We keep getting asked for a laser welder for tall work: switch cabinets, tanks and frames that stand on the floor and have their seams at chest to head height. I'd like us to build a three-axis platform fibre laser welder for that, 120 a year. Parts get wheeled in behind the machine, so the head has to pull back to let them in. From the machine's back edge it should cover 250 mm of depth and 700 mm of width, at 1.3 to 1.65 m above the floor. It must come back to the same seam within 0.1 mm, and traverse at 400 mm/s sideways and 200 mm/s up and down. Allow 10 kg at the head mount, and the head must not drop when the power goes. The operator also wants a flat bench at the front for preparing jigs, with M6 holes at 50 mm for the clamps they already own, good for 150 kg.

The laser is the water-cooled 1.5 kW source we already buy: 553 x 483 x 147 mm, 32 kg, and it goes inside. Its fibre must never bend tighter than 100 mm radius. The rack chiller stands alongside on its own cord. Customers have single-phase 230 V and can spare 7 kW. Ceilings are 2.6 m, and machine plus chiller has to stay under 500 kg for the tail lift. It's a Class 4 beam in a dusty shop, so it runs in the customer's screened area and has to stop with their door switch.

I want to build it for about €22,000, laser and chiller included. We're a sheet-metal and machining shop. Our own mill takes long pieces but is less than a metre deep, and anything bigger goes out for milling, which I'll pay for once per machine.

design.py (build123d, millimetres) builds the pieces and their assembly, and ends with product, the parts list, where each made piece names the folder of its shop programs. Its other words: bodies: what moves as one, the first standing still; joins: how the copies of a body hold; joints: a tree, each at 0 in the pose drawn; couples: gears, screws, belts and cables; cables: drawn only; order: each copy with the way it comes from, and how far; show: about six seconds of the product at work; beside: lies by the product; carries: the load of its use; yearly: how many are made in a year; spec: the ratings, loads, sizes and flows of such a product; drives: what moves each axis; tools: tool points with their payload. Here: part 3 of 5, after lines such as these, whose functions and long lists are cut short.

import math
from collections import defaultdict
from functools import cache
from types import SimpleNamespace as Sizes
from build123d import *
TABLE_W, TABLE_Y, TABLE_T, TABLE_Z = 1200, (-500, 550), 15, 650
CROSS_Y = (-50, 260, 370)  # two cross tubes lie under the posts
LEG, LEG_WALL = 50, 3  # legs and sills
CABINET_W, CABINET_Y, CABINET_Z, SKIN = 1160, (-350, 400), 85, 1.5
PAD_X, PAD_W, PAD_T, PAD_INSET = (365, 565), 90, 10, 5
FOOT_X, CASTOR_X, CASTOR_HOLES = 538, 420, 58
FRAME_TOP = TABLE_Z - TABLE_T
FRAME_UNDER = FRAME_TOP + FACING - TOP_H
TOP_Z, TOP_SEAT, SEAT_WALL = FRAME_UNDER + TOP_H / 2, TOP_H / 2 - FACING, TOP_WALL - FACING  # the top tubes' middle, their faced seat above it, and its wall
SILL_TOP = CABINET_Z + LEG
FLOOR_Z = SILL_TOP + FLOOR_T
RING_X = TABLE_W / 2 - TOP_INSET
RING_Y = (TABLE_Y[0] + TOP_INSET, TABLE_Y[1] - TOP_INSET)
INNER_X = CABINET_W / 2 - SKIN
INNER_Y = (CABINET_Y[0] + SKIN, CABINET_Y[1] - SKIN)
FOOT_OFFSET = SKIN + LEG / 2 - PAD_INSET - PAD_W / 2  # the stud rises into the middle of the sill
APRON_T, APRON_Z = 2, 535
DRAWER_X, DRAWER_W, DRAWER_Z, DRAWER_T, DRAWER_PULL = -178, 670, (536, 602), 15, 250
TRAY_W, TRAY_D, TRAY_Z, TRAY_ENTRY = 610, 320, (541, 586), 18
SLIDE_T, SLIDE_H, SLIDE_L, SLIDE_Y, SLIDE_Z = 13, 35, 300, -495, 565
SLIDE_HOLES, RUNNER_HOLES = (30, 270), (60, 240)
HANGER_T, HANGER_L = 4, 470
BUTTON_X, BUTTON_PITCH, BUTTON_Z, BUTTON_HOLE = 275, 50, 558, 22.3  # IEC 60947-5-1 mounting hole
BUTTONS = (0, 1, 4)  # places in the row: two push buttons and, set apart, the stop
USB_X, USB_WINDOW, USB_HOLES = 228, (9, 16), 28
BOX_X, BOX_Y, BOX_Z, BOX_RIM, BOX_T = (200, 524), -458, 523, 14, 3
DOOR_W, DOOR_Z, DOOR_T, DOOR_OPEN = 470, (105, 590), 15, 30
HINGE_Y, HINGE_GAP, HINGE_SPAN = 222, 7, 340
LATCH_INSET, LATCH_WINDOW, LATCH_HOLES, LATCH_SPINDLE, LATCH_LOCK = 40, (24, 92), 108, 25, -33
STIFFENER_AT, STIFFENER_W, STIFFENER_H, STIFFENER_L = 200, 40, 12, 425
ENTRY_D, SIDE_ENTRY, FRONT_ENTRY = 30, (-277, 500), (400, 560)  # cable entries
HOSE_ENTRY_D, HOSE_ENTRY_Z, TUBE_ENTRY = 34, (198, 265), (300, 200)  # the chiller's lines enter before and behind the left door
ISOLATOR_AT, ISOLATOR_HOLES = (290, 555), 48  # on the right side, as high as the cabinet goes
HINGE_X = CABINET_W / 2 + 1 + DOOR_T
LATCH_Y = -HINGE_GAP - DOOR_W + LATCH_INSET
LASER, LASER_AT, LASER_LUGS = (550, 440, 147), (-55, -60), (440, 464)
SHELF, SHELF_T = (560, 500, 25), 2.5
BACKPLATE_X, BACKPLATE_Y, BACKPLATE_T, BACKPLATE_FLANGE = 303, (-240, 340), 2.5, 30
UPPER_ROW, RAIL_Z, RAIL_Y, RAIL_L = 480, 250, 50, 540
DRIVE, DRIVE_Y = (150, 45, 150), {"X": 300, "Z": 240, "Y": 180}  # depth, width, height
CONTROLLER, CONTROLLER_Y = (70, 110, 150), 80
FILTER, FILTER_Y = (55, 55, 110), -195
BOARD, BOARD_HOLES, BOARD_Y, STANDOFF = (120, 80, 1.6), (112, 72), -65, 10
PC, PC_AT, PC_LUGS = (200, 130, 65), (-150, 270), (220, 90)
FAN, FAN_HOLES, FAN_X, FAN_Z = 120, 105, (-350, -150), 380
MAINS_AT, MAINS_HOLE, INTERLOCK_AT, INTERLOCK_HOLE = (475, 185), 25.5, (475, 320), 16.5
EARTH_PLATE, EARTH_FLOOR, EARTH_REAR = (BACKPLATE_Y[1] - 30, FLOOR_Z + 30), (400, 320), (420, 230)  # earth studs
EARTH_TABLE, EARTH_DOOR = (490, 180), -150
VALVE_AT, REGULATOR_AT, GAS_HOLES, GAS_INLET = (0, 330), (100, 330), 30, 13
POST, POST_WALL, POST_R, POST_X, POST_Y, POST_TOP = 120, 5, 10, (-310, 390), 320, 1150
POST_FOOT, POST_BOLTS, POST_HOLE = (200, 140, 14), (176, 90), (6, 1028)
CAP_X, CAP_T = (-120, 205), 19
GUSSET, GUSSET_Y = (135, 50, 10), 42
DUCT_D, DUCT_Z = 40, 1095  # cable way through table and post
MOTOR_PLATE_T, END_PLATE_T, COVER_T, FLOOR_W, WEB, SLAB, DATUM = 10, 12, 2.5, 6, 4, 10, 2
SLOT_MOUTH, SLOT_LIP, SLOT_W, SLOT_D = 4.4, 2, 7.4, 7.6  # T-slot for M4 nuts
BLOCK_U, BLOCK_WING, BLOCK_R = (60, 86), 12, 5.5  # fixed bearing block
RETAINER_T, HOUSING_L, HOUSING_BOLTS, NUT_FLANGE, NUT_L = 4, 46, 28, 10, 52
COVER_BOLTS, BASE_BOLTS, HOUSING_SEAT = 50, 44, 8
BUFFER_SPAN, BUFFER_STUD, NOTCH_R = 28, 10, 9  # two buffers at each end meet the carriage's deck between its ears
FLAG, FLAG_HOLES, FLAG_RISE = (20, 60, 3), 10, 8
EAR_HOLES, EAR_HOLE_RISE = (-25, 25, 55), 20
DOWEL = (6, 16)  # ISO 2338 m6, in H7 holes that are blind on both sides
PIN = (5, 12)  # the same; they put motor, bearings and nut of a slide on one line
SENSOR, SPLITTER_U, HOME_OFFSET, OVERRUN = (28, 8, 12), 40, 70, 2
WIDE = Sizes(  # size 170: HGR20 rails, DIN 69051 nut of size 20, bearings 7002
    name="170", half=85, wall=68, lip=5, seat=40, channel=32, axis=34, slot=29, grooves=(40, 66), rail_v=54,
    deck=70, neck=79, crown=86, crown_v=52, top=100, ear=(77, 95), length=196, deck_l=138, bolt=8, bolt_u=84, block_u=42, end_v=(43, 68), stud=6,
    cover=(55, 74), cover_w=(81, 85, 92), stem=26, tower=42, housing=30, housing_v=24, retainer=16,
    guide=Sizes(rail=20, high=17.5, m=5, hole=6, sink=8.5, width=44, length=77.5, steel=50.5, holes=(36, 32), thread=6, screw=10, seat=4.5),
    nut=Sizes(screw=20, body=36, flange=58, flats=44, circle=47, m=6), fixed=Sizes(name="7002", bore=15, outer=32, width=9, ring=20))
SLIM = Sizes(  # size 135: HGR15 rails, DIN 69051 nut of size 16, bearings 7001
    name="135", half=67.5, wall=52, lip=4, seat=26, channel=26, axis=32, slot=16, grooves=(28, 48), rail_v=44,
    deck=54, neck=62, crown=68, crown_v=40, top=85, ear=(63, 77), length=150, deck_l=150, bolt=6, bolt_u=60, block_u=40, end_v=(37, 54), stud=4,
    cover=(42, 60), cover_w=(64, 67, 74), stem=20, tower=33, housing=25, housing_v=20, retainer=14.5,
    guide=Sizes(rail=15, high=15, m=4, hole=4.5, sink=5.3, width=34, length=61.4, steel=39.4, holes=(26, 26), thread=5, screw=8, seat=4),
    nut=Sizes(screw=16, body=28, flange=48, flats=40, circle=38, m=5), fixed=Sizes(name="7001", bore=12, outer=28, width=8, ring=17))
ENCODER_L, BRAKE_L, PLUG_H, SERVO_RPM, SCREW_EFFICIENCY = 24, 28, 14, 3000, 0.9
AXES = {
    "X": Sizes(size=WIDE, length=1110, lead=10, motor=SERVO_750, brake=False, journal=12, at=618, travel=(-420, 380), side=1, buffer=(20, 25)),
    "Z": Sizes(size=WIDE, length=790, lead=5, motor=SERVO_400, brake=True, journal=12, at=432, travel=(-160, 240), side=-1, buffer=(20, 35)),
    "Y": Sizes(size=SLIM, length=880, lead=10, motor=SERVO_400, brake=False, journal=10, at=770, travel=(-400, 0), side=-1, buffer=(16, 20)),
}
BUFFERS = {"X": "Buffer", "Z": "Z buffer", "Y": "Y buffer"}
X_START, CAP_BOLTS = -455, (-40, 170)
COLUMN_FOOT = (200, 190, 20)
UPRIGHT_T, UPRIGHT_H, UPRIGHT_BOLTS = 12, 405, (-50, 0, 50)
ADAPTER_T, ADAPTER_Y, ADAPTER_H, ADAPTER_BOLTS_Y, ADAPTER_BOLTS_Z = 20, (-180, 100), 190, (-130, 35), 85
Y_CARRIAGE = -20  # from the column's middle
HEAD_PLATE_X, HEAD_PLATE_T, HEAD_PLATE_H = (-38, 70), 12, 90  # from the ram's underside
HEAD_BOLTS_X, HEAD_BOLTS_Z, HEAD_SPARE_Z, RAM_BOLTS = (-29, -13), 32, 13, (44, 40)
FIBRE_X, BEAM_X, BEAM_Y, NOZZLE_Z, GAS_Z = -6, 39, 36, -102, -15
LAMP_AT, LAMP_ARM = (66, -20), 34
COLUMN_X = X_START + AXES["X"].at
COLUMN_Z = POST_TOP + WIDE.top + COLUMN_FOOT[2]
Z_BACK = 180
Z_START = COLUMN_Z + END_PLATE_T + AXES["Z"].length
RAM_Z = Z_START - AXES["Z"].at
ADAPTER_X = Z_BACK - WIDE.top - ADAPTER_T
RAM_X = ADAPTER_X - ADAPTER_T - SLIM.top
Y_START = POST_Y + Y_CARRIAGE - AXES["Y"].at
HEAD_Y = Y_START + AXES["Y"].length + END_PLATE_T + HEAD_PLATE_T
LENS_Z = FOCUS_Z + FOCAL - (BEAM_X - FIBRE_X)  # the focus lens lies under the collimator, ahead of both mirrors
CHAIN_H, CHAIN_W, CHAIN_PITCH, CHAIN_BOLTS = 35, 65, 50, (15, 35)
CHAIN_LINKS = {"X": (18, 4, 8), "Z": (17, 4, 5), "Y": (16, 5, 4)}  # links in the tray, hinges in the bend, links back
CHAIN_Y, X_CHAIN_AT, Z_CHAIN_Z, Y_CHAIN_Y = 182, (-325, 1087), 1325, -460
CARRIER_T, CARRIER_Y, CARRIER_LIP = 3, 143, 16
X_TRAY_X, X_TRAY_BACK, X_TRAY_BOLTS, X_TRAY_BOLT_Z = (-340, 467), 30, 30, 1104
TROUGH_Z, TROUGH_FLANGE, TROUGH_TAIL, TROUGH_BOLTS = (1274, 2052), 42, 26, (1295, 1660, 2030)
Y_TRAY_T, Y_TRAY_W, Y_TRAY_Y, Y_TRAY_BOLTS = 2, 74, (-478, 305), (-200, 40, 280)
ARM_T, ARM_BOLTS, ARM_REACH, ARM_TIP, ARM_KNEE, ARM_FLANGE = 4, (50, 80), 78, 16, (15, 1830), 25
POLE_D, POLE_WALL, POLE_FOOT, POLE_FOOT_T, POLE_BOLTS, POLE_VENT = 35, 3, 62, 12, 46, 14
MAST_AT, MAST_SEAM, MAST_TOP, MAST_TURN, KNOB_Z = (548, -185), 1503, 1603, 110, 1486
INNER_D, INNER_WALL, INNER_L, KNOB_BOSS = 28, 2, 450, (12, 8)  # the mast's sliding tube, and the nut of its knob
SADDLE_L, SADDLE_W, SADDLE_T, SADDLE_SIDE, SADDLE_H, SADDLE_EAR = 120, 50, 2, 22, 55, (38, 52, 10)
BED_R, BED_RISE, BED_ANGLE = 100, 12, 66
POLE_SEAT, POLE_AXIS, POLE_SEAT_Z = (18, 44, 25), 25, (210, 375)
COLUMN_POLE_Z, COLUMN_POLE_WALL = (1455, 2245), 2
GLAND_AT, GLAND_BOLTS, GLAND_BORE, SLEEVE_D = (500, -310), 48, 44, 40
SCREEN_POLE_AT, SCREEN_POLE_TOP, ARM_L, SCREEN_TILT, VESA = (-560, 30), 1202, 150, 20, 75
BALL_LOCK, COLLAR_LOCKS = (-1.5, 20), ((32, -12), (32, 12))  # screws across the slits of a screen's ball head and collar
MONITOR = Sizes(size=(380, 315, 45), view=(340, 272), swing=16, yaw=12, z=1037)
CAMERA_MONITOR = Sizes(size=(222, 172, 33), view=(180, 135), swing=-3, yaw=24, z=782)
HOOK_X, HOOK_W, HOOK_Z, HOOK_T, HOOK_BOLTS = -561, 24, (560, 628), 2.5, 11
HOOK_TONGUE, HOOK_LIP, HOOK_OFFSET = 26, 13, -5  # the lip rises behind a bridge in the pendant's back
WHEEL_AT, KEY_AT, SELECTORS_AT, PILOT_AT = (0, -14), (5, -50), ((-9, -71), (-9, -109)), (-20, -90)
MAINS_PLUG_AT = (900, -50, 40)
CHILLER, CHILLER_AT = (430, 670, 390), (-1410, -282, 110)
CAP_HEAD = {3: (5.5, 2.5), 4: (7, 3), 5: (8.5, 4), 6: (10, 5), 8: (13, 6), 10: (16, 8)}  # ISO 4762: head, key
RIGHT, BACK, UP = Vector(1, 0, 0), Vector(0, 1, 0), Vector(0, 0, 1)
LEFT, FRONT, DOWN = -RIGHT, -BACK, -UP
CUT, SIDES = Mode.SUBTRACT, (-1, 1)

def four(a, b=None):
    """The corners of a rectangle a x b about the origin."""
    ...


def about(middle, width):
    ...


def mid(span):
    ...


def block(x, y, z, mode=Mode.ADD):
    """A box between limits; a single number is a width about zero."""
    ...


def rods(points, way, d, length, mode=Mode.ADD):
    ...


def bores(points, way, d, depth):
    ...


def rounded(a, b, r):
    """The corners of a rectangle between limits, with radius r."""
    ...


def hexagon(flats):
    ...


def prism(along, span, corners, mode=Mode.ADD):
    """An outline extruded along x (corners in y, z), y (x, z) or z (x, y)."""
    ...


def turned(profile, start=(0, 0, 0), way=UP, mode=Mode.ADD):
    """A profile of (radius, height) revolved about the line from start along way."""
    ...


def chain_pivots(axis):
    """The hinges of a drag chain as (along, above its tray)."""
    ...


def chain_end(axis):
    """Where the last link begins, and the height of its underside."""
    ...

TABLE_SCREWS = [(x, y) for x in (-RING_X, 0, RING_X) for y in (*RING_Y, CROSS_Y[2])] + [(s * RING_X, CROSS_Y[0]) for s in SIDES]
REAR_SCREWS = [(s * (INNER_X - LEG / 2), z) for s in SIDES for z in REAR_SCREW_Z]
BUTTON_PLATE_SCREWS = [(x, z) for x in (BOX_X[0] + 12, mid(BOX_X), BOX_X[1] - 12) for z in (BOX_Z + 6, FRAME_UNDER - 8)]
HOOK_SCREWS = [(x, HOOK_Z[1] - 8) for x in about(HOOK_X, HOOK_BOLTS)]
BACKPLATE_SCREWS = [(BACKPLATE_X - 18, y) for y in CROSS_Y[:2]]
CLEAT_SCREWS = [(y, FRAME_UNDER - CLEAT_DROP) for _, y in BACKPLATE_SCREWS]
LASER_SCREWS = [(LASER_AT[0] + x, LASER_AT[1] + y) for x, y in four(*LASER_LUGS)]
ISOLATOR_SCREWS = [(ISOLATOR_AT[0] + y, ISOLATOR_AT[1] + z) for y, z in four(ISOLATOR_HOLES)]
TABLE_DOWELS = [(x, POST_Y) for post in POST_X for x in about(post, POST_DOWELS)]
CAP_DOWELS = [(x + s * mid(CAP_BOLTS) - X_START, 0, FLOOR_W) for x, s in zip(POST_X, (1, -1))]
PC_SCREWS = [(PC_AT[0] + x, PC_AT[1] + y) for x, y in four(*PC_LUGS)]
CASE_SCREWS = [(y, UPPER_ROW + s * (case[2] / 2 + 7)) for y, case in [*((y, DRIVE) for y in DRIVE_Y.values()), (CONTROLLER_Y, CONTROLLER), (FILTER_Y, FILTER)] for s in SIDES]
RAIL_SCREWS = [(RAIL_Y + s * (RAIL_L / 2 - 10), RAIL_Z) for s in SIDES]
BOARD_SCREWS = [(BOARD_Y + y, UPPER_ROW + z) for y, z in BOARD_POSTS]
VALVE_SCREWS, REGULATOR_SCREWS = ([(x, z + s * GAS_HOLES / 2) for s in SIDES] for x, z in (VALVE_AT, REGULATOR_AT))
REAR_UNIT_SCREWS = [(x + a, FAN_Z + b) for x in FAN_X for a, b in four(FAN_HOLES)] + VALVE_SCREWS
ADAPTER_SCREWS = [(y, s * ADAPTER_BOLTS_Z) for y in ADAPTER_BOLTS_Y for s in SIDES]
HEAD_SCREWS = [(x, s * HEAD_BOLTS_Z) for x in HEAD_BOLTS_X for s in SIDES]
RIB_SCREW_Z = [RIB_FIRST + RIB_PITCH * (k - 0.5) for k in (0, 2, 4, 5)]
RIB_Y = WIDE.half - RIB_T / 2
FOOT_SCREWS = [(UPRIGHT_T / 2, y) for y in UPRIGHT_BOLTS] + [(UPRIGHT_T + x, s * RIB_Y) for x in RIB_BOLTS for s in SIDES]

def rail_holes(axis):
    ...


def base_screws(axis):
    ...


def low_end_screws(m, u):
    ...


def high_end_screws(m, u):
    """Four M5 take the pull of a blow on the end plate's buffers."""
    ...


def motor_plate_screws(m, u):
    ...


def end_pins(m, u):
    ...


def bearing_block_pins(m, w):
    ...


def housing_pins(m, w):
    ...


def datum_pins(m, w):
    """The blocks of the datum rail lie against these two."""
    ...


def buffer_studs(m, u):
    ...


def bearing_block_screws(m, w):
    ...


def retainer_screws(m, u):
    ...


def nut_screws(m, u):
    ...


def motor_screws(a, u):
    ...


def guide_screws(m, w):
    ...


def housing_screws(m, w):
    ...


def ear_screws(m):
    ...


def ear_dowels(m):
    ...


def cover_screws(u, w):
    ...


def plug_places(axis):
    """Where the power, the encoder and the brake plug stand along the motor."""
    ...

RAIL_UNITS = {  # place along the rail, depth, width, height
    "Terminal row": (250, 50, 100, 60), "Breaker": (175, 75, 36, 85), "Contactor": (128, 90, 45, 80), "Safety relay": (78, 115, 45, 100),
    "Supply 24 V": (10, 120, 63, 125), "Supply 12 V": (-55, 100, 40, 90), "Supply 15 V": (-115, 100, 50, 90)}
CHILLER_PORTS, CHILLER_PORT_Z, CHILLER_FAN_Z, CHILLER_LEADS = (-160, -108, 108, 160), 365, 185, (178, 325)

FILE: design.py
@cache
def make_chiller_case():
    width, deep, high = CHILLER
    with BuildPart() as case:
        prism("y", (0, deep), rounded(width, (0, high), 3))
        block(width - 4, (2, deep - 2), (2, high - 2), CUT)
        block(482.6, (deep - 2, deep), (0, high))  # 19 inch front
        bores([(x, deep, z) for x in about(0, 465) for z in (35, high / 2, high - 35)], FRONT, 9, 2)
        bores([(0, 0, CHILLER_FAN_Z)], BACK, 310, 2)
        for s in SIDES:
            rods([(s * width / 2, y, high - 14) for y in (20, 130, 380, 650)] + [(s * width / 2, y, z) for y in (20, 650) for z in (90, 300)]
                 + [(s * width / 2, y, 14) for y in (130, 380)], RIGHT * s, 8, 2)  # screw heads
            for y in (110, 560):
                block((s * (width / 2 - 5), s * (width / 2 + 45)), about(y, 40), (0, 3))
                rods([(s * (width / 2 + 25), y, 3)], UP, 12, 4)
            block(about(s * 175, 40), (-45, 0), (0, 3))
            block(about(s * 175, 40), (-3, 0), (0, 36))
            rods([(s * 175, -3, 22)], FRONT, 12, 4)
            bores([(s * 175, -28, 0)], UP, 9, 3)
            rods([(s * 190, 0, CHILLER_FAN_Z)], FRONT, 18, 8)  # blanking plug
    return case.part


@cache
def make_chiller_fan():
    with BuildPart() as fan:
        turned([(156, 0), (176, 0), (176, 4), (168, 8), (168, 50), (164, 50), (164, 8), (156, 4)], way=FRONT)
        for k in range(10):  # guard rings
            turned(rounded(about(50 + 12 * k, 3), about(79 - 3 * k, 3), 1), way=FRONT)
        rods([(0, -15, 0)], FRONT, 84, 65)
        rods([(x, -80, z) for x, z in four(50)], FRONT, 12, 3)  # the motor's screws
        with Locations(*(Rot(0, 45 + 90 * k, 0) * Pos(102, -63, 0) * Rot(0, 0, 14) for k in range(4))):
            Box(134, 5, 10)
        with Locations(*(Pos(0, -28, 0) * Rot(0, 72 * k, 0) * Pos(92, 0, 0) * Rot(20, 0, 0) for k in range(5))):
            Box(112, 2, 90)
        with Locations(*(Rot(0, 45 + 90 * k, 0) * Pos(182, -3, 0) for k in range(4))):
            Box(26, 6, 24)
    return fan.part


@cache
def make_chiller_port():
    with BuildPart() as port:
        prism("z", (0, 10), hexagon(30))
        rods([(0, 0, 10)], UP, 20, 22)
    return port.part


@cache
def make_chiller_works():
    with BuildPart() as works:
        block(400, (10, 650), (2, 5))
        block(390, (12, 55), (5, 350))  # condenser
        turned([(0, 0), (62, 0), (62, 260, 35), (0, 260)], (-110, 200, 5))  # compressor
        prism("z", (5, 300), rounded((-190, 40), (380, 630), 15))  # tank with evaporator and heater
        rods([(120, 200, 58)], BACK, 110, 240)  # pump
    return works.part


@cache
def make_chiller_skid():
    with BuildPart() as skid:
        for s in SIDES:
            block((s * 125, s * 283), (-126, 775), (-15, 0))
        for y in (135, 600):
            block(550, about(y, 70), (-CHILLER_AT[2], -15))
    return skid.part


# ================================================================ where each copy goes, in the order of assembly
PLACES, BODIES, JOINS, ORDER, JOINTS, COUPLES, DRIVES, CABLES = defaultdict(list), defaultdict(list), [], [], [], [], [], []
HERE = Location()
FRAMES = {
    "X": Pos(X_START, POST_Y, POST_TOP),
    "Z": Plane((Z_BACK, POST_Y, Z_START), x_dir=DOWN, z_dir=LEFT).location,
    "Y": Plane((RAM_X, Y_START, RAM_Z), x_dir=BACK, z_dir=RIGHT).location}
CHAIN_FRAMES = {
    "X": Pos(X_CHAIN_AT[0], CHAIN_Y, X_CHAIN_AT[1]),
    "Z": Plane((Z_BACK - CARRIER_T, CHAIN_Y, Z_CHAIN_Z), x_dir=UP, z_dir=LEFT).location,
    "Y": Plane((RAM_X + SLIM.slot, Y_CHAIN_Y, RAM_Z + SLIM.half + Y_TRAY_T), x_dir=BACK, z_dir=UP).location}
LINKS = {"X": ("frame", "column"), "Z": ("column", "cross slide"), "Y": ("ram", "cross slide")}  # what carries the base, and the carriage
PIN_PAIRS = {DOWEL: ("Dowel", "Diamond pin"), PIN: ("Locating pin", "Small diamond pin")}
HEAD = Pos(RAM_X, HEAD_Y, RAM_Z)
POLE_X = Z_BACK + UPRIGHT_T + POLE_AXIS
MAST_SADDLE = Pos(*MAST_AT, MAST_TOP) * Rot(0, 0, MAST_TURN)
COLUMN_SADDLE = Pos(POLE_X, POST_Y, COLUMN_POLE_Z[1]) * Rot(0, 0, 90)
LASER_PLACE = Pos(*LASER_AT, FLOOR_Z + SHELF[2])
PENDANT = Pos(HOOK_X - HOOK_OFFSET, TABLE_Y[0] - HOOK_T, HOOK_Z[0])
COILED_CORD = PENDANT * Pos(1, -20, -278.2)
INLINE_PLUG = Plane((-44, 128, 1994), z_dir=(2, 0, 1.1)).location


def spot(frame, point):
    return (frame * Pos(*point)).position


def heading(frame, way):
    return spot(frame, way) - frame.position


def plain(vector):
    return [round(c, 3) + 0.0 for c in vector]


def facing(points, way, frame=HERE):
    return [frame * Plane(p, z_dir=way).location for p in points]


def copies(name, places, body="frame"):
    places = places if isinstance(places, list) else [places]
    names = [f"{name}-{len(PLACES[name]) + k + 1}" for k in range(len(places))]
    PLACES[name] += places
    BODIES[body] += names
    return names


def put(steps, names, way, travel):
    steps.append({"put": names, "from": plain(way), "travel": travel} if steps else {"put": names})
    return names


def fit(steps, name, places, way=UP, travel=60, body="frame"):
    return put(steps, copies(name, places, body), way, travel)


def fit_by(name, places, *path, body="frame"):
    names = copies(name, places, body)
    ORDER.append({"put": names, "path": [plain(move) for move in path]})
    return names

def fit_group(steps, name, group, *path):
    steps.append({"group": name, "steps": group})
    steps.append({"put": ["@" + name], "path": [plain(move) for move in path]})


def screws(steps, kind, m, length, points, out, frame=HERE, body="frame"):
    return fit(steps, f"{kind} screw M{m}x{length}", facing(points, out, frame), heading(frame, out), length + 15, body)


def join(how, these, those):
    JOINS.extend([a, b, how] for a in these for b in those)


def pair(how, these, those):
    JOINS.extend([a, b, how] for a, b in zip(these, those))


def clinch(steps, m, points, out, sheet, frame=HERE, body="frame"):
    join("press", fit(steps, f"Clinch nut M{m}", facing(points, out, frame), heading(frame, out), 30, body), sheet)


def pin_pair(steps, size, points, out, holders, frame=HERE, body="frame", head_first=False):
    """A round pin and a diamond pin with their middles at points; the diamond's lands stand square to the line between the two."""
    line, head = Vector(points[1]) - Vector(points[0]), -out if head_first else out
    for name, point, holder in zip(PIN_PAIRS[size], points, (holders[0], holders[-1])):
        place = frame * Plane(point, x_dir=line, z_dir=head).location * Pos(0, 0, -size[1] / 2)
        join("press", fit(steps, name, place, heading(frame, out), 30, body), [holder])


def rivet_nuts(name, points, out, tubes):
    pair("stake", fit(ORDER, name, facing(points, out), out, 25), tubes)


def joint(name, kind, on, moves, at, axis, **more):
    JOINTS.append({"name": name, "type": kind, "on": on, "moves": moves, "at": plain(at), "axis": plain(axis), **more})


DOORS = {"left": Pos(-HINGE_X, HINGE_Y, mid(DOOR_Z)), "right": Pos(HINGE_X, HINGE_Y, mid(DOOR_Z)) * Rot(0, 180, 0)}
SWUNG = {"left": DOORS["left"] * Rot(0, 0, -DOOR_OPEN), "right": DOORS["right"]}
STIFFENERS = {side: SWUNG[side] * Pos(SKIN, -STIFFENER_AT, 0) * Rot(turn, 0, 0) for side, turn in (("left", 0), ("right", 180))}
SILL_Y = (INNER_Y[0] + LEG / 2, INNER_Y[1] - LEG / 2)
PAD_Y = (SILL_Y[0] - FOOT_OFFSET, SILL_Y[1] + FOOT_OFFSET)
HANGER_X = TRAY_W / 2 + SLIDE_T


def weld_cabinet():
    """MIG welds on the frame, stitch welds on the skins; its top is faced for the table, and it is powder coated as one, that seat masked."""
    x, low = INNER_X - LEG / 2, CABINET_Z + LEG / 2
    sills = fit(ORDER, "Long sill", Pos(0, SILL_Y[0], low))
    short = fit(ORDER, "Short sill", [Pos(a, 0, low) for a in (-x, 0, x)], BACK)
    sills = sills + fit(ORDER, "Long sill", Pos(0, SILL_Y[1], low), BACK)
    join("weld", short, sills)
    for sill, y, turn in zip(sills, PAD_Y, (0, 180)):
        join("weld", fit(ORDER, "Corner plate", [Pos(s * CASTOR_X, y, CABINET_Z - PAD_T / 2) * Rot(turn, 90 - 90 * s, 0) for s in SIDES], DOWN), [sill])
    steps = []
    floor = fit(steps, "Floor", Pos(0, 0, SILL_TOP))
    clinch(steps, 5, [(x, y, SILL_TOP) for x, y in (*BACKPLATE_SCREWS, *PC_SCREWS, EARTH_FLOOR)], DOWN, floor)
    fit_group(ORDER, "floor", steps, UP * 60)
    join("weld", floor, sills + short)
    steps = []
    shelf = fit(steps, "Laser shelf", Pos(*LASER_AT, FLOOR_Z))
    clinch(steps, 5, [(x, y, FLOOR_Z + SHELF[2] - SHELF_T) for x, y in LASER_SCREWS], DOWN, shelf)
    fit_group(ORDER, "shelf", steps, UP * 60)
    join("weld", shelf, floor)
    legs = fit(ORDER, "Leg", [Pos(s * x, y, SILL_TOP) for s in SIDES for y in SILL_Y])
    pair("weld", legs, sills * 2)
    sides = fit(ORDER, "Side top tube", [Pos(s * RING_X, 0, TOP_Z) for s in SIDES])
    pair("weld", legs, sorted(sides * 2))
    cross = fit(ORDER, "Cross tube", [Pos(0, y, TOP_Z) for y in CROSS_Y])
    join("weld", fit(ORDER, "Front panel", Pos(0, CABINET_Y[0], 0), FRONT, 120), legs[::2] + sills[:1])
    ends = fit(ORDER, "Long top tube", [Pos(0, y, TOP_Z) for y in RING_Y])
    join("weld", cross + ends, sides)
    hangers = fit(ORDER, "Slide hanger", [Pos(DRAWER_X + s * (HANGER_X + HANGER_T / 2), SLIDE_Y, 0) for s in SIDES], FRONT, 500)
    join("weld", hangers, ends[:1] + cross[:1])
    apron = fit(ORDER, "Apron", Pos(0, TABLE_Y[0], 0), FRONT, 170)
    join("weld", apron, ends[:1] + sides)
    join("weld", fit(ORDER, "Button box", Pos(0, BOX_Y, 0), DOWN, 100), apron + ends[:1])
    for k, (s, side) in enumerate(zip(SIDES, DOORS)):
        panel = fit(ORDER, ("Side panel", "Right side panel")[k], Pos(s * (INNER_X + SKIN / 2), 0, 0), RIGHT * s)
        join("weld", panel, legs[2 * k:2 * k + 2] + [short[2 * k], sides[k]])
        steps, body, hinges = [], f"{side} door", [Pos(0, 0, z) for z in about(0, HINGE_SPAN)]
        stiffener = fit(steps, "Door stiffener", STIFFENERS[side], body=body)
        clinch(steps, 5, [(STIFFENER_H - SKIN, 0, EARTH_DOOR)], LEFT, stiffener, STIFFENERS[side], body)
        door = fit(steps, "Door", SWUNG[side], heading(SWUNG[side], LEFT), 30, body)
        join("weld", stiffener, door)
        knuckles, leaves = copies("Hinge knuckle", [SWUNG[side] * h for h in hinges], body), copies("Hinge leaf", [DOORS[side] * h for h in hinges])
        for knuckle, leaf in zip(knuckles, leaves):
            put(steps, [knuckle, leaf], heading(SWUNG[side], BACK), 30)
        join("weld", knuckles, door)
        join("weld", leaves, panel)
        fit_group(ORDER, body, steps, RIGHT * s * 80)
        shut = DOOR_OPEN if side == "left" else 0
        joint(body, "hinge", "frame", body, DOORS[side].position, heading(DOORS[side], DOWN), range=[-shut, 110 - shut], **({} if shut else {"after": {"right latch": 90}}))
    tubes = [ends[y > 0] if y in RING_Y else sides[x > 0] if x else cross[2] for x, y in TABLE_SCREWS]
    rivet_nuts("Table rivet nut", [(x, y, FRAME_TOP) for x, y in TABLE_SCREWS], UP, tubes)
    rivet_nuts("Backplate rivet nut", [(x, y, FRAME_UNDER) for x, y in BACKPLATE_SCREWS], DOWN, cross)
    rivet_nuts("Panel rivet nut", [(x, INNER_Y[1], z) for x, z in REAR_SCREWS], BACK, [legs[3 if x > 0 else 1] for x, _ in REAR_SCREWS])
    return ends[1:]


def fit_cabinet_hardware(rear_tube):
    under = CABINET_Z - PAD_T
    for s in SIDES:
        join("press", fit(ORDER, "Tube plug", Pos(s * (TABLE_W / 2 - 2 * APRON_T), RING_Y[1], TOP_Z) * Rot(0, 0, 90 - 90 * s), RIGHT * s, 30), rear_tube)
        for y in PAD_Y:
            place = Pos(s * CASTOR_X, y, under) * Rot(0, 0, -90)
            put(ORDER, copies("Castor fork", place) + copies("Castor wheel", place), DOWN, 40)
            screws(ORDER, "Button", 6, 12, [(a, b, -3) for a, b in four(CASTOR_HOLES)], DOWN, place)
    feet = [(s * FOOT_X, y) for s in SIDES for y in SILL_Y]
    fit(ORDER, "Foot nut", [Pos(x, y, under - 14.8) for x, y in feet], DOWN)
    fit(ORDER, "Levelling foot", [Pos(x, y, 0) for x, y in feet], DOWN, 120)
    join("snap", fit(ORDER, "Panel grommet", facing([(-CABINET_W / 2, *p) for p in (SIDE_ENTRY, TUBE_ENTRY)], RIGHT), LEFT, 30), ["Side panel-1"])
    join("snap", fit(ORDER, "Hose grommet", facing([(-CABINET_W / 2, SIDE_ENTRY[0], z) for z in HOSE_ENTRY_Z], RIGHT), LEFT, 30), ["Side panel-1"])
    join("snap", fit(ORDER, "Panel grommet", facing([(FRONT_ENTRY[0], CABINET_Y[0], FRONT_ENTRY[1])], BACK), FRONT, 30), ["Front panel-1"])
    fit(ORDER, "Isolator", Pos(INNER_X, *ISOLATOR_AT), LEFT, 60)
    fit(ORDER, "Isolator handle", Pos(CABINET_W / 2, *ISOLATOR_AT), RIGHT, 40)
    screws(ORDER, "Button", 4, 12, [(CABINET_W / 2 + 3, y, z) for y, z in ISOLATOR_SCREWS], RIGHT)
    for side, s, opened in (("left", 1, 90), ("right", -1, 0)):  # a door is latched when its handle hangs down
        door, place = f"{side} door", SWUNG[side] * Pos(0, LATCH_Y, 0) * Rot(90 - 90 * s, 0, 0)
        spindle = place * Pos(0, 0, LATCH_SPINDLE) * Rot(s * opened, 0, 0)
        fit_by("Earth stud", facing([(STIFFENER_H, 0, EARTH_DOOR)], RIGHT, STIFFENERS[side]), heading(place, RIGHT) * 250, BACK * 700, body=door)
        fit(ORDER, "Latch", place, heading(place, LEFT), 40, door)
        screws(ORDER, "Button", 4, 6, [(SKIN, 0, z) for z in about(0, LATCH_HOLES)], RIGHT, place, door)
        fit(ORDER, "Latch handle", spindle, heading(place, LEFT), 50, f"{side} latch")
        fit(ORDER, "Latch tongue", spindle * Rot(-90 * s, 0, 0), heading(place, RIGHT), 20, f"{side} latch")
        screws(ORDER, "Cap", 5, 12, [(DOOR_T + 6, 0, 0)], RIGHT, spindle, f"{side} latch")
        joint(f"{side} latch", "hinge", door, f"{side} latch", spindle.position, heading(place, RIGHT * s), range=[-opened, 90 - opened])


def fit_electrics():
    steps, face = [], Pos(BACKPLATE_X, 0, 0)
    plate = fit(steps, "Backplate", face)
    for m, points in ((4, CASE_SCREWS + RAIL_SCREWS), (3, BOARD_SCREWS), (5, [EARTH_PLATE])):
        clinch(steps, m, [(-BACKPLATE_T, y, z) for y, z in points], LEFT, plate, face)
    clinch(steps, 5, [(0, y, z) for y, z in CLEAT_SCREWS], RIGHT, plate, face)
    fit(steps, "Servo drive 750 W", face * Pos(0, DRIVE_Y["X"], UPPER_ROW), RIGHT)
    fit(steps, "Servo drive 400 W", [face * Pos(0, DRIVE_Y[axis], UPPER_ROW) for axis in "ZY"], RIGHT, 160)
    fit(steps, "Motion controller", face * Pos(0, CONTROLLER_Y, UPPER_ROW), RIGHT, 160)
    fit(steps, "Mains filter", face * Pos(0, FILTER_Y, UPPER_ROW), RIGHT, 160)
    screws(steps, "Button", 4, 10, [(3, y, z) for y, z in CASE_SCREWS], RIGHT, face)
    fit(steps, "Standoff", facing([(0, y, z) for y, z in BOARD_SCREWS], RIGHT, face), RIGHT)
    fit(steps, "Relay board", face * Plane((STANDOFF, BOARD_Y, UPPER_ROW), x_dir=BACK, z_dir=RIGHT).location, RIGHT, 160)
    screws(steps, "Button", 3, 6, [(STANDOFF + BOARD[2], y, z) for y, z in BOARD_SCREWS], RIGHT, face)
    rail = fit(steps, "DIN rail", face * Pos(0, RAIL_Y, RAIL_Z), RIGHT, 160)
    screws(steps, "Button", 4, 8, [(1, y, z) for y, z in RAIL_SCREWS], RIGHT, face)
    fit(steps, "Earth stud", facing([(0, *EARTH_PLATE)], RIGHT, face), RIGHT, 20)
    fit_group(ORDER, "control panel", steps, BACK * 820)
    screws(ORDER, "Button", 5, 10, [(x, y, FLOOR_Z + BACKPLATE_T) for x, y in BACKPLATE_SCREWS], UP)
    fit(ORDER, "Backplate cleat", [face * Pos(-BACKPLATE_T, y, FRAME_UNDER) for y, _ in CLEAT_SCREWS], LEFT, 40)
    screws(ORDER, "Button", 5, 16, [(x, y, FRAME_UNDER - BACKPLATE_T) for x, y in BACKPLATE_SCREWS], DOWN)
    screws(ORDER, "Button", 5, 10, [(-2 * BACKPLATE_T, y, z) for y, z in CLEAT_SCREWS], LEFT, face)
    for name, (y, *_) in reversed(RAIL_UNITS.items()):
        join("snap", fit_by(name, face * Pos(0, y, RAIL_Z), RIGHT * 20, BACK * 650), rail)
    fit(ORDER, "Earth stud", Pos(*EARTH_FLOOR, FLOOR_Z), UP, 20)
    fit(ORDER, "Laser source", LASER_PLACE, BACK, 880)
    screws(ORDER, "Button", 5, 10, [(x, y, FLOOR_Z + SHELF[2] + 3) for x, y in LASER_SCREWS], UP)
    fit(ORDER, "Industrial PC", Pos(*PC_AT, FLOOR_Z), BACK, 360)
    screws(ORDER, "Button", 5, 10, [(x, y, FLOOR_Z + 3) for x, y in PC_SCREWS], UP)


def fit_drawer_and_buttons():
    for s in SIDES:
        place = Pos(DRAWER_X + s * HANGER_X, SLIDE_Y, SLIDE_Z) * Rot(0, 90 + 90 * s, 0)
        put(ORDER, copies("Slide channel", place) + copies("Slide runner", place, "drawer"), FRONT, 330)
        screws(ORDER, "Button", 4, 6, [(1.5, y, 0) for y in SLIDE_HOLES], RIGHT, place)
    steps, front = [], TABLE_Y[0] - DRAWER_T
    tray = fit(steps, "Drawer tray", Pos(DRAWER_X, front + SKIN, 0), body="drawer")
    join("weld", fit(steps, "Drawer front", Pos(DRAWER_X, front, 0), FRONT, 30, "drawer"), tray)
    join("snap", fit(steps, "Tray grommet", facing([(DRAWER_X, front + SKIN + TRAY_D, SLIDE_Z)], FRONT), BACK, 20, "drawer"), tray)
    join("rests", fit(steps, "Keyboard", Pos(DRAWER_X, front + 95, TRAY_Z[0] + SKIN), UP, 70, "drawer"), tray)
    fit_group(ORDER, "drawer", steps, FRONT * 340)
    for s in SIDES:
        screws(ORDER, "Button", 4, 8, [(DRAWER_X + s * (TRAY_W / 2 - SKIN), SLIDE_Y + y, SLIDE_Z) for y in RUNNER_HOLES], LEFT * s, body="drawer")
    joint("drawer", "slide", "frame", "drawer", (DRAWER_X, SLIDE_Y + SLIDE_L / 2, SLIDE_Z), FRONT, range=[0, DRAWER_PULL])

    steps, face = [], BOX_Y - SKIN
    fit(steps, "Button plate", Pos(0, BOX_Y, 0))
    for k in BUTTONS:
        place, parts = facing([(BUTTON_X + k * BUTTON_PITCH, face, BUTTON_Z)], FRONT), ("Stop switch", "Stop mushroom") if k == 4 else ("Push button", "Button cap")
        put(steps, [name for part in parts for name in copies(part, place)], FRONT, 60)
        fit(steps, "Button nut", facing([(BUTTON_X + k * BUTTON_PITCH, BOX_Y, BUTTON_Z)], BACK), BACK)
    fit(steps, "USB socket", Pos(USB_X, BOX_Y, BUTTON_Z), BACK)
    screws(steps, "Button", 3, 6, [(USB_X, face, z) for z in about(BUTTON_Z, USB_HOLES)], FRONT)
    fit_group(ORDER, "buttons", steps, FRONT * 110)
    screws(ORDER, "Button", 3, 6, [(x, face, z) for x, z in BUTTON_PLATE_SCREWS], FRONT)


def fit_table_and_posts():
    table = fit(ORDER, "Table", Pos(0, 0, TABLE_Z))
    screws(ORDER, "Cap", 8, 25, [(x, y, TABLE_Z - 9) for x, y in TABLE_SCREWS], UP)
    fit_by("Earth stud", facing([(*EARTH_TABLE, FRAME_TOP)], DOWN), DOWN * 80, BACK * 450)
    join("snap", fit(ORDER, "Table grommet", facing([(POST_X[0], POST_Y, TABLE_Z)], DOWN), UP, 30), table)
    for holes in (TABLE_DOWELS[:2], TABLE_DOWELS[2:]):
        pin_pair(ORDER, DOWEL, [(x, y, TABLE_Z) for x, y in holes], UP, table)
    top = TABLE_Z + POST_FOOT[2]
    for x, turn, side in zip(POST_X, (0, 180), ("left", "right")):
        steps, place = [], Pos(x, POST_Y, 0) * Rot(0, 0, turn)
        foot = fit(steps, "Post foot", place * Pos(0, 0, TABLE_Z))
        post = fit(steps, "Post", place * Pos(0, 0, top))
        cap = fit(steps, "Post cap", place * Pos(0, 0, POST_TOP))
        gussets = fit(steps, "Post gusset", [place * Pos(POST / 2, s * GUSSET_Y, POST_TOP - CAP_T) for s in SIDES], heading(place, RIGHT), 160)
        join("weld", post, foot + cap)
        join("weld", gussets, post + cap)
        fit_group(ORDER, f"{side} post", steps, UP * 40)
        bolts = [(x + a, POST_Y + b) for a, b in four(*POST_BOLTS)]
        fit(ORDER, "Washer M10", [Pos(*p, top) for p in bolts], UP, 20)
        screws(ORDER, "Cap", 10, 30, [(*p, top + 2) for p in bolts], UP)
        join("snap", fit(ORDER, "Post grommet", facing([(-POST / 2, 0, DUCT_Z)], RIGHT, place), heading(place, LEFT), 80), post)


def sensor_places(axis):
    """Limit, home and limit switch, set along the T-slot so that the flag's edge trips a limit before the carriage meets a buffer."""
    a, beyond = AXES[axis], FLAG[0] / 2 + OVERRUN
    return a.at + a.travel[0] - beyond, a.at + a.travel[0] + HOME_OFFSET, a.at + a.travel[1] + beyond


def slot_nuts(axis):
    """The nuts in a slide's side slots, as (along, side): for the switches, and for the chain carrier."""
    carrier = {"X": [], "Z": [Z_START - z for z in TROUGH_BOLTS], "Y": [y - Y_START for y in (*Y_TRAY_BOLTS, *(Y_CHAIN_Y + u for u in CHAIN_BOLTS))]}[axis]
    return [(u, AXES[axis].side) for u in (SPLITTER_U, *sensor_places(axis))] + [(u, 1) for u in carrier]


def build_bed(axis):
    """Base, rails, switches and the end plate with the floating bearing."""
    a, m, f, body, steps = AXES[axis], AXES[axis].size, FRAMES[axis], LINKS[axis][0], []
    along, across, up = (heading(f, way) for way in (RIGHT, BACK, UP))
    base = fit(steps, f"{axis} base", f, body=body)
    for u, out in ((0, LEFT), (a.length, RIGHT)):
        pin_pair(steps, PIN, end_pins(m, u), out, base, f, body)
    fit(steps, "Slot nut", [f * Pos(u, s * (m.half - SLOT_LIP), m.slot) * Rot(90 - 90 * s, 0, 0) for u, s in slot_nuts(axis)], along, a.length + 20, body)
    fit(steps, f"{axis} rail", [f * Pos(0, s * m.rail_v, m.seat) for s in SIDES], up, 60, body)
    screws(steps, "Cap", m.guide.m, 16, [(u, s * m.rail_v, m.seat + m.guide.high - m.guide.sink) for u in rail_holes(axis) for s in SIDES], UP, f, body)
    for name, places in (("Proximity switch", sensor_places(axis)), ("Switch splitter", [SPLITTER_U])):
        fit(steps, name, [f * Pos(u, a.side * m.half, m.slot) * Rot(90 - 90 * a.side, 0, 0) for u in places], across * a.side, 20, body)
        screws(steps, "Cap", 4, 10, [(u, a.side * (m.half + SENSOR[1] - 4), m.slot) for u in places], BACK * a.side, f, body)
    end = []
    plate = fit(end, f"End plate {m.name}", f * Pos(a.length, 0, 0), body=body)
    place = facing([(a.length, 0, m.axis)], RIGHT, f)
    rings = put(end, copies("Floating bearing outer ring", place, body) + copies("Floating bearing inner ring", place, f"{axis} screw"), -along, 30)
    join("press", rings[:1], plate)
    fit_group(steps, f"{axis} end plate", end, along * 30)
    for size, pattern in ((4, low_end_screws), (5, high_end_screws)):
        screws(steps, "Cap", size, 16, pattern(m, a.length + END_PLATE_T - 6.5), RIGHT, f, body)
    return steps


def fit_drive_train(steps, axis):
    """Blocks, ball screw with its bearings, carriage, motor and cover."""
    a, m, f, (body, rider), spindle = AXES[axis], AXES[axis].size, FRAMES[axis], LINKS[axis], f"{axis} screw"
    along, across, up = (heading(f, way) for way in (RIGHT, BACK, UP))
    line, car, u0 = f * Pos(0, 0, m.axis), f * Pos(a.at, 0, 0), BLOCK_U[0]
    fit(steps, f"Guide block {m.guide.rail}", [car * Pos(u, v, m.seat) for u, v in four(2 * m.block_u, 2 * m.rail_v)], -along, a.at + m.length, rider)

    bench = []
    housing = fit(bench, f"Bearing block {m.name}", f, body=body)
    for k in (1, 0):
        place = facing([(u0 + k * m.fixed.width, 0, 0)], RIGHT, line)
        put(bench, copies(f"Bearing {m.fixed.name} outer ring", place, body) + copies(f"Bearing {m.fixed.name} inner ring", place, spindle), -along, 40)
    fit(bench, f"Bearing retainer {m.name}", f, -along, 20, body)
    screws(bench, "Cap", 4, 12, retainer_screws(m, u0 - RETAINER_T), LEFT, f, body)
    screw = fit(bench, f"{axis} ball screw", line, along, 90, spindle)
    fit(bench, BUFFERS[axis], facing(buffer_studs(m, BLOCK_U[1]), RIGHT, f), along, 30, body)
    fit(bench, f"Lock nut M{m.fixed.bore}", facing([(u0, 0, 0)], LEFT, line), -along, 50, spindle)
    coupling = fit(bench, f"{axis} coupling", line, -along, 40, spindle)
    nut = fit(bench, f"{axis} ball nut", car, along, a.length - a.at + 60, rider)
    fit(bench, f"Nut housing {m.name}", car, along, a.length - a.at + 60, rider)
    screws(bench, "Cap", m.nut.m, 20, nut_screws(m, -HOUSING_L / 2 - NUT_FLANGE), LEFT, car, rider)
    fit_group(steps, spindle, bench, along * -18, up * 110)
    pin_pair(steps, PIN, bearing_block_pins(m, m.seat), UP, housing, f, body, head_first=True)
    screws(steps, "Cap", m.guide.m, 20, bearing_block_screws(m, m.seat + BLOCK_WING), UP, f, body)
    fit(steps, BUFFERS[axis], facing(buffer_studs(m, a.length), LEFT, f), -along, BUFFER_STUD + 2, body)

    bench = []
    carriage = fit(bench, f"Carriage {m.name}", car, body=rider)
    pin_pair(bench, PIN, housing_pins(m, m.deck), UP, carriage, car, rider, head_first=True)
    join("press", fit(bench, "Locating pin", facing(datum_pins(m, m.deck - PIN[1] / 2), UP, car), up, 30, rider), carriage)
    fit_group(steps, f"{axis} carriage", bench, up * 60)
    screws(steps, "Cap", m.guide.m, m.guide.screw, guide_screws(m, m.deck + m.guide.seat), UP, car, rider)
    screws(steps, "Cap", 5, 16, housing_screws(m, m.deck + HOUSING_SEAT), UP, car, rider)
    pin_pair(steps, DOWEL, [(u, v, m.top) for u, v in ear_dowels(m)], UP, carriage, car, rider)
    for s in SIDES if axis == "X" else [a.side]:
        place = car * Pos(0, s * m.ear[1], m.deck + FLAG_RISE) * Rot(0, 0, 90 - 90 * s)
        fit(steps, "Sensor flag", place, across * s, 20, rider)
        screws(steps, "Button", 3, 8, [(u, FLAG[2], 0) for u in about(0, FLAG_HOLES)], BACK, place, rider)

    fit(steps, f"{axis} motor plate", f, -along, 30, body)
    screws(steps, "Cap", 4, 16, motor_plate_screws(m, 4.5 - MOTOR_PLATE_T), LEFT, f, body)
    flange = line * Pos(-MOTOR_PLATE_T, 0, 0)
    motor = copies(f"{axis} motor stator", flange, body) + copies(f"{axis} motor rotor", flange, spindle)
    rear = copies(f"{axis} encoder", flange * Pos(-a.motor.body - BRAKE_L * a.brake, 0, 0), body)
    rear += copies("Z brake", flange * Pos(-a.motor.body, 0, 0), body) if a.brake else []
    put(steps, motor + rear, -along, 60)
    screws(steps, "Cap", a.motor.m, 16, motor_screws(a, -MOTOR_PLATE_T - 7), LEFT, f, body)
    join("clamp", coupling, screw + motor[1:])
    fit(steps, f"{axis} cover", f, up, 40, body)
    screws(steps, "Button", 4, 10, cover_screws(mid(BLOCK_U), m.cover_w[2]) + cover_screws(a.length + END_PLATE_T / 2, m.cover_w[2]), UP, f, body)

    on, moves = (rider, body) if axis == "Y" else (body, rider)  # the Y carriage stands and its base travels
    travel = list(a.travel) if axis == "X" else [-a.travel[1], -a.travel[0]]
    anchor = chain_pivots(axis)[-1 if axis == "Y" else 0]
    joint(axis, "slide", on, moves, spot(CHAIN_FRAMES[axis], (anchor[0], 0, anchor[1])), {"X": RIGHT, "Y": BACK, "Z": UP}[axis], range=travel, flexes=f"{axis} drag chain-1")
    joint(spindle, "hinge", body, spindle, spot(line, (u0 + m.fixed.width, 0, 0)), along)
    COUPLES.append({"follows": spindle, "drive": axis, "ratio": (-360 if axis == "X" else 360) / a.lead, "between": screw + nut, "unit": True})
    thrust = 2000 * math.pi * SCREW_EFFICIENCY / a.lead
    DRIVES.append({"joint": axis, "by": motor, "rated": round(a.motor.rated * thrust), "peak": round(a.motor.peak * thrust), "speed": SERVO_RPM * a.lead / 60, "brake": a.brake})


def fit_gantry():
    """Every screw of the slides, the column and the head is set with medium-strength threadlocker."""
    pin_pair(ORDER, DOWEL, [(u, v, w - DOWEL[1] / 2) for u, v, w in CAP_DOWELS], UP, ["Post cap-1", "Post cap-2"], FRAMES["X"])
    fit_group(ORDER, "X bed", build_bed("X"), UP * 40)
    screws(ORDER, "Button", 8, 16, base_screws("X"), UP, FRAMES["X"])
    fit_drive_train(ORDER, "X")

    steps, foot, back = [], Pos(COLUMN_X, POST_Y, COLUMN_Z), Pos(Z_BACK, POST_Y, COLUMN_Z)
    fit(steps, "Column back", back, body="column")
    fit(steps, "Column rib", [back * Pos(UPRIGHT_T, s * RIB_Y, 0) for s in SIDES], RIGHT, 30, "column")
    screws(steps, "Cap", 6, 16, [(7, s * RIB_Y, z) for s in SIDES for z in RIB_SCREW_Z], LEFT, back, "column")
    fit(steps, "Column foot", foot, DOWN, 30, "column")
    screws(steps, "Cap", 6, 25, [(x, y, 7 - COLUMN_FOOT[2]) for x, y in FOOT_SCREWS], DOWN, back, "column")
    fit_group(ORDER, "upright", steps, UP * 40)
    screws(ORDER, "Cap", 8, 35, [(x, y, 0) for x, y in ear_screws(WIDE)], UP, foot, "column")
    fit_group(ORDER, "Z bed", build_bed("Z"), UP * 20, LEFT * 150)
    screws(ORDER, "Button", 8, 16, base_screws("Z"), UP, FRAMES["Z"], "column")
    fit_drive_train(ORDER, "Z")

    between, rider = Pos(ADAPTER_X, POST_Y, RAM_Z), "cross slide"
    adapter = fit(ORDER, "Z adapter", between, LEFT, 40, rider)
    screws(ORDER, "Cap", 8, 25, [(9, v, u) for u, v in ear_screws(WIDE)], LEFT, between, rider)
    pin_pair(ORDER, DOWEL, [(0, mid(ADAPTER_BOLTS_Y), s * ADAPTER_BOLTS_Z) for s in SIDES], LEFT, adapter, between, rider)
    steps = build_bed("Y")
    fit_drive_train(steps, "Y")
    fit(steps, "Y adapter", between, RIGHT, 40, rider)
    screws(steps, "Cap", 6, 20, [(-10, Y_CARRIAGE + u, v) for u, v in ear_screws(SLIM)], RIGHT, between, rider)
    fit_group(ORDER, "Y ram", steps, LEFT * 60)
    screws(ORDER, "Cap", 8, 35, [(-ADAPTER_T, y, z) for y, z in ADAPTER_SCREWS], LEFT, between, rider)


def fit_chain(axis):
    f, (body, rider), (along, high) = CHAIN_FRAMES[axis], LINKS[axis], chain_end(axis)
    way_in = {"X": (UP * CARRIER_LIP, FRONT * 120), "Z": (FRONT * 150,), "Y": (UP * CARRIER_LIP, LEFT * 120)}[axis]
    fit_by(f"{axis} drag chain", f, *way_in, body=body)
    for owner, u0, w, t in ((body, 0, 0, CARRIER_T), (rider, along, high, CARRIER_T if axis == "X" else ARM_T)):
        in_slot = owner == "ram"
        screws(ORDER, "Button", 4, 12 if in_slot else 16, [(u0 + u, 0, w + 4) for u in CHAIN_BOLTS], UP, f, owner)
        if not in_slot:
            fit(ORDER, "Chain nut", facing([(u0 + u, 0, w - t) for u in CHAIN_BOLTS], DOWN, f), heading(f, DOWN), 15, owner)


def fit_chains():
    fit(ORDER, "X chain tray", Pos(0, 0, X_CHAIN_AT[1]), FRONT, 150)
    screws(ORDER, "Button", 5, 10, [(x, POST_Y - POST / 2 - CARRIER_T, X_TRAY_BOLT_Z) for post in POST_X for x in about(post, X_TRAY_BOLTS)], FRONT)
    fit(ORDER, "X chain bracket", Pos(0, 0, X_CHAIN_AT[1] + chain_end("X")[1]), FRONT, 100, "column")
    screws(ORDER, "Button", 4, 10, [(AXES["X"].at + u, -WIDE.ear[1] - CARRIER_T, WIDE.deck + EAR_HOLE_RISE) for u in EAR_HOLES[1:]], FRONT, FRAMES["X"], "column")
    fit_chain("X")
    fit(ORDER, "Z chain trough", Pos(Z_BACK, 0, 0), FRONT, 120, "column")
    screws(ORDER, "Button", 4, 10, [(Z_BACK - WIDE.slot, POST_Y - WIDE.half - CARRIER_T, z) for z in TROUGH_BOLTS], FRONT, body="column")
    tray = Pos(RAM_X + SLIM.slot, 0, RAM_Z + SLIM.half)
    fit(ORDER, "Y chain tray", tray, UP, 40, "ram")
    screws(ORDER, "Button", 4, 8, [(0, y, Y_TRAY_T) for y in Y_TRAY_BOLTS], UP, tray, "ram")
    face = POST_Y + ADAPTER_Y[0] - ARM_T
    fit(ORDER, "Chain arm", Pos(0, face, 0), FRONT, 100, "cross slide")
    screws(ORDER, "Cap", 5, 12, [(ADAPTER_X + ADAPTER_T / 2, face, RAM_Z + z) for z in ARM_BOLTS], FRONT, body="cross slide")
    fit_chain("Z")
    fit_chain("Y")

def fit_head():
    fit(ORDER, "Head bracket", HEAD, BACK, 40, "ram")
    screws(ORDER, "Cap", 5, 16, [(SLIM.axis + w, -6, v) for v, w in four(*RAM_BOLTS)], BACK, HEAD, "ram")
    fibre, beam = HEAD * Pos(FIBRE_X, BEAM_Y, 0), HEAD * Pos(BEAM_X, BEAM_Y, 0)
    parts = {"Head body": HEAD, "Collimator": fibre, "Collimator lens": fibre * Pos(0, 0, 45), "Focus lens": fibre * Pos(0, 0, LENS_Z - 3), "Protective window": beam * Pos(0, 0, -39),
             "Wobble mirror": [p * Rot(0, 45, 0) for p in (fibre, beam)], "Nozzle": beam, "Camera": beam,
             "Wobble motor": facing([(HEAD_PLATE_X[0], BEAM_Y - 10, -3)], LEFT, HEAD) + facing([(FIBRE_X, 2 * BEAM_Y, 0)], BACK, HEAD)}
    put(ORDER, [name for part, place in parts.items() for name in copies(part, place, "ram")], BACK, 60)
    screws(ORDER, "Cap", 5, 16, [(x, 5 - HEAD_PLATE_T, z) for x, z in HEAD_SCREWS], FRONT, HEAD, "ram")
    lamp = HEAD * Pos(LAMP_AT[0], BEAM_Y, LAMP_AT[1])
    fit(ORDER, "Blue lamp", lamp, RIGHT, 40, "ram")
    screws(ORDER, "Button", 4, 8, [(3, y, 0) for y in about(0, 30)], RIGHT, lamp, "ram")
    steps = []
    fit(steps, "Fibre plug", fibre, body="ram")
    fit(steps, "Fibre lock", fibre, DOWN, 50, "ram")
    steps[-1]["turn"] = {"at": plain(fibre.position), "axis": plain(UP), "angle": 90}
    fit_group(ORDER, "fibre plug", steps, UP * 50)


def weld_saddle(steps, place, tube, body):
    base = fit(steps, "Saddle base", place, UP, 20, body)
    join("weld", base, tube)
    cheeks = fit(steps, "Saddle cheek", [place * Pos(0, s * (SADDLE_W + SADDLE_T) / 2, 0) for s in SIDES], UP, 30, body)
    join("weld", cheeks, base + fit(steps, "Saddle bed", place * Pos(0, 0, BED_RISE - BED_R), UP, 80, body))
    return base


def monitor_place(monitor):
    arm = Pos(*SCREEN_POLE_AT, monitor.z) * Rot(0, 0, monitor.swing)
    head = Pos(spot(arm, (0, -ARM_L, 0))) * Rot(0, 0, monitor.yaw) * Rot(-SCREEN_TILT, 0, 0)
    return arm, head, head * Pos(0, -45, 0)


def fit_masts_and_screens():
    poles = {}
    for name, (x, y) in (("Mast", MAST_AT), ("Screen pole", SCREEN_POLE_AT)):
        steps = []
        foot = fit(steps, "Pole foot", Pos(x, y, TABLE_Z))
        poles[name] = fit(steps, name, Pos(x, y, TABLE_Z + POLE_FOOT_T))
        join("weld", poles[name], foot)
        if name == "Mast":
            join("weld", fit(steps, "Knob nut", facing([(x, y - POLE_D / 2, KNOB_Z)], FRONT), FRONT, 30), poles[name])
        fit_group(ORDER, name.lower(), steps, UP * 40)
        screws(ORDER, "Cap", 6, 25, [(x + a, y + b, TABLE_Z + POLE_FOOT_T) for a, b in four(POLE_BOLTS)], UP)
    steps, slider_y = [], MAST_AT[1] + (POLE_D - INNER_D) / 2 - POLE_WALL  # the knob presses the slider against the mast's far wall
    slider = fit(steps, "Mast slider", Pos(MAST_AT[0], slider_y, MAST_TOP - INNER_L))
    base = weld_saddle(steps, MAST_SADDLE, slider, "frame")
    join("weld", fit(steps, "Mast neck", Pos(*MAST_AT, MAST_SEAM), DOWN, INNER_L + 20), base)
    fit_group(ORDER, "mast top", steps, UP * INNER_L)
    fit(ORDER, "Star knob", facing([(MAST_AT[0], slider_y - INNER_D / 2, KNOB_Z)], FRONT), FRONT, 30)
    fit(ORDER, "Conduit flange", Pos(*GLAND_AT, TABLE_Z))
    screws(ORDER, "Cap", 5, 16, [(GLAND_AT[0] + a, GLAND_AT[1] + b, TABLE_Z + 6) for a, b in four(GLAND_BOLTS)], UP)

    steps = []
    fit(ORDER, "Pole seat", [Pos(POLE_X, POST_Y, COLUMN_Z + z) for z in POLE_SEAT_Z], RIGHT, 60, "column")
    weld_saddle(steps, COLUMN_SADDLE, fit(steps, "Column pole", Pos(POLE_X, POST_Y, COLUMN_POLE_Z[0]), body="column"), "column")
    fit_group(ORDER, "column pole", steps, RIGHT * 80)
    wall = POLE_X - math.sqrt((POLE_D / 2 - COLUMN_POLE_WALL) ** 2 - (CAP_HEAD[6][0] / 2) ** 2)
    fit(ORDER, "Cap screw M6x20", facing([(wall, POST_Y, COLUMN_Z + z) for z in POLE_SEAT_Z], RIGHT), RIGHT, 70, "column")

    for name, monitor in (("Camera monitor", CAMERA_MONITOR), ("Monitor", MONITOR)):
        steps, (arm, head, back) = [], monitor_place(monitor)
        mount = put(steps, copies("Monitor arm", arm) + copies("Monitor head", head), UP, 0)
        screws(steps, "Cap", 5, 16, [(-8, *BALL_LOCK)], LEFT, head)
        put(steps, copies(name, back) + copies(f"{name} screen", back), heading(back, FRONT), 30)
        screws(steps, "Button", 4, 10, [(x, 3, z) for x, z in four(VESA)], BACK, back)
        fit_group(ORDER, name.lower(), steps, UP * (SCREEN_POLE_TOP + 40 - monitor.z))
        screws(ORDER, "Cap", 6, 16, [(-8, *p) for p in COLLAR_LOCKS], LEFT, arm)
        join("clamp", mount[:1], poles["Screen pole"] + mount[1:])
    join("press", fit(ORDER, "Pole plug", Pos(*SCREEN_POLE_AT, SCREEN_POLE_TOP)), poles["Screen pole"])

    hook = fit(ORDER, "Pendant hook", Pos(HOOK_X, TABLE_Y[0], 0), FRONT, 30)
    screws(ORDER, "Button", 3, 10, [(x, TABLE_Y[0] - HOOK_T, z) for x, z in HOOK_SCREWS], FRONT)
    on_face = lambda *places: facing([(x, -38, z) for x, z in places], FRONT, PENDANT)
    parts = {"Pendant": PENDANT, "Handwheel": on_face(WHEEL_AT), "Pendant key": on_face(KEY_AT),
             "Selector knob": on_face(*SELECTORS_AT), "Coiled cord": COILED_CORD, "Pendant magnet": facing([(HOOK_OFFSET, 0, 22)], FRONT, PENDANT)}
    case, *fittings, magnet = names = [name for part, place in parts.items() for name in copies(part, place)]
    ORDER.append({"put": names, "path": [plain(UP * (HOOK_LIP - 1)), plain(FRONT * 40)]})
    join("press", fittings, [case])
    join("magnet", [magnet], hook)


def close_cabinet():
    steps, inside = [], INNER_Y[1]
    fit(steps, "Rear panel", Pos(0, inside, 0))
    fit(steps, "Cabinet fan", [Pos(x, inside, FAN_Z) for x in FAN_X], FRONT)
    fit(steps, "Gas valve", Pos(VALVE_AT[0], inside, VALVE_AT[1]), FRONT, 80)
    screws(steps, "Button", 4, 10, [(x, CABINET_Y[1], z) for x, z in REAR_UNIT_SCREWS], BACK)
    fit(steps, "Gas regulator", Pos(REGULATOR_AT[0], CABINET_Y[1], REGULATOR_AT[1]) * Rot(0, 0, 180), BACK)  # outside, where a hand sets it
    screws(steps, "Button", 4, 8, [(x, inside, z) for x, z in REGULATOR_SCREWS], FRONT)
    for name, nut, (x, z) in (("Mains gland", "Gland nut", MAINS_AT), ("Interlock socket", "Socket nut", INTERLOCK_AT)):
        fit(steps, name, facing([(x, CABINET_Y[1], z)], BACK), BACK, 40)
        fit(steps, nut, facing([(x, inside, z)], FRONT), FRONT)
    fit(steps, "Earth stud", facing([(EARTH_REAR[0], inside, EARTH_REAR[1])], FRONT), FRONT, 20)
    fit(steps, "Earth nut", facing([(EARTH_REAR[0], CABINET_Y[1], EARTH_REAR[1])], BACK), BACK, 20)
    fit_group(ORDER, "rear panel", steps, BACK * 220)
    screws(ORDER, "Button", 5, 16, [(x, CABINET_Y[1], z) for x, z in REAR_SCREWS], BACK)
    fit(ORDER, "Mains plug", Pos(*MAINS_PLUG_AT))

    place = Pos(*CHILLER_AT)
    parts = {"Chiller case": place, "Chiller works": place, "Chiller skid": place, "Chiller fan": place * Pos(0, 0, CHILLER_FAN_Z),
             "Chiller port": facing([(x, 0, CHILLER_PORT_Z) for x in CHILLER_PORTS] + [(s * CHILLER_LEADS[0], 0, CHILLER_LEADS[1]) for s in SIDES], FRONT, place)}
    return put(ORDER, [name for part, places in parts.items() for name in copies(part, places)], LEFT, 200)


BODIES["frame"] = []
fit_cabinet_hardware(weld_cabinet())
fit_electrics()
fit_drawer_and_buttons()
fit_table_and_posts()
fit_gantry()
fit_chains()
fit_head()
fit_masts_and_screens()
CHILLER_COPIES = close_cabinet()


# ================================================================ cables and hoses
POWER, FEEDBACK, SIGNAL, LEAD = (7, "#d8481c rubber"), (6, "#3f9a4a rubber"), (4.5, "black rubber"), (2.5, "black rubber")
MAINS, WIRE, EARTH, DATA = (8, "#3a3a3a rubber"), (4, "#2450b0 rubber"), (4, "#9ab520 rubber"), (5, "#8a8a8a rubber")
CORD, FEED, TIE = (15, "black rubber"), (12, "#3a3a3a rubber"), (3, "white plastic")  # cord and feed: three cores of 6 mm2
SLEEVE, FIBRE, TUBE = (SLEEVE_D, "#141a28 rubber"), (10, "#d9b820 rubber"), (6, "#d8dde0 rubber")
BRAKE_LEAD, HOSE_D, HOSE_CLIP = (5, "black rubber"), 26, (29, "steel")
DRIVE_FACE, CONTROLLER_FACE, FILTER_FACE = (BACKPLATE_X + case[0] for case in (DRIVE, CONTROLLER, FILTER))
LANE, DUCT_ROWS = 7, (-9, -1.5, 5, 11)  # between cables that run side by side; power, encoder, switch and brake leads in the post


def on(body, *points, frame=HERE):
    return [(body, spot(frame, p)) for p in points]


def cable(kind, corners, radius=None):
    """A cable along straight runs, each corner rounded by radius or as widely as its runs allow."""
    d, finish = kind
    corners = [c if len(tuple(c)) == 2 else ("frame", Vector(c)) for c in corners]
    runs = [b - a for (_, a), (_, b) in zip(corners, corners[1:])]
    wish = [0, *((radius or 6 * d) * math.tan(math.radians(a.get_angle(b)) / 2) for a, b in zip(runs, runs[1:])), 0]
    through = [(*corners[0], runs[0].normalized())]
    for k, (body, corner) in enumerate(corners[1:-1], 1):
        reach = wish[k] * min(1, *(runs[n].length / (wish[n] + wish[n + 1] + 1e-6) for n in (k - 1, k)))
        for way, s in ((runs[k - 1].normalized(), -1), (runs[k].normalized(), 1)):
            if (corner + way * s * reach - through[-1][1]).length > 2:
                through.append((body, corner + way * s * reach, way))
    through = through[:-1] if (corners[-1][1] - through[-1][1]).length < 2 else through
    through.append((*corners[-1], runs[-1].normalized()))
    CABLES.append({"d": d, "finish": finish, "through": [[body, [round(c, 1) for c in p], plain(way)] for body, p, way in through]})


def through_chain(axis, lane):
    """From the end link on the module's base to the one on its carriage."""
    pivots, (straight, bend, _), (body, rider) = chain_pivots(axis), CHAIN_LINKS[axis], LINKS[axis]
    run = lambda owner, spots: on(owner, *((u, lane, w) for u, w in spots), frame=CHAIN_FRAMES[axis])
    return run(body, pivots[:1]) + run(body if axis == "Y" else rider, pivots[straight:straight + bend]) + run(rider, pivots[-1:])


def plug(axis, k):
    """A point in front of the socket of a slide's power (0), encoder (1), switch (2) or brake cable (3), and the socket itself."""
    a, m = AXES[axis], AXES[axis].size
    if k == 2:
        return on(LINKS[axis][0], *((u, a.side * (m.half + 4), m.slot) for u in (-28, SPLITTER_U - SENSOR[0] / 2 - 4)), frame=FRAMES[axis])
    u, v = plug_places(axis)[min(k, 2)] - MOTOR_PLATE_T, a.motor.flange / 2 + PLUG_H
    return on(LINKS[axis][0], (u, v + 42, m.axis), (u, v, m.axis), frame=FRAMES[axis])
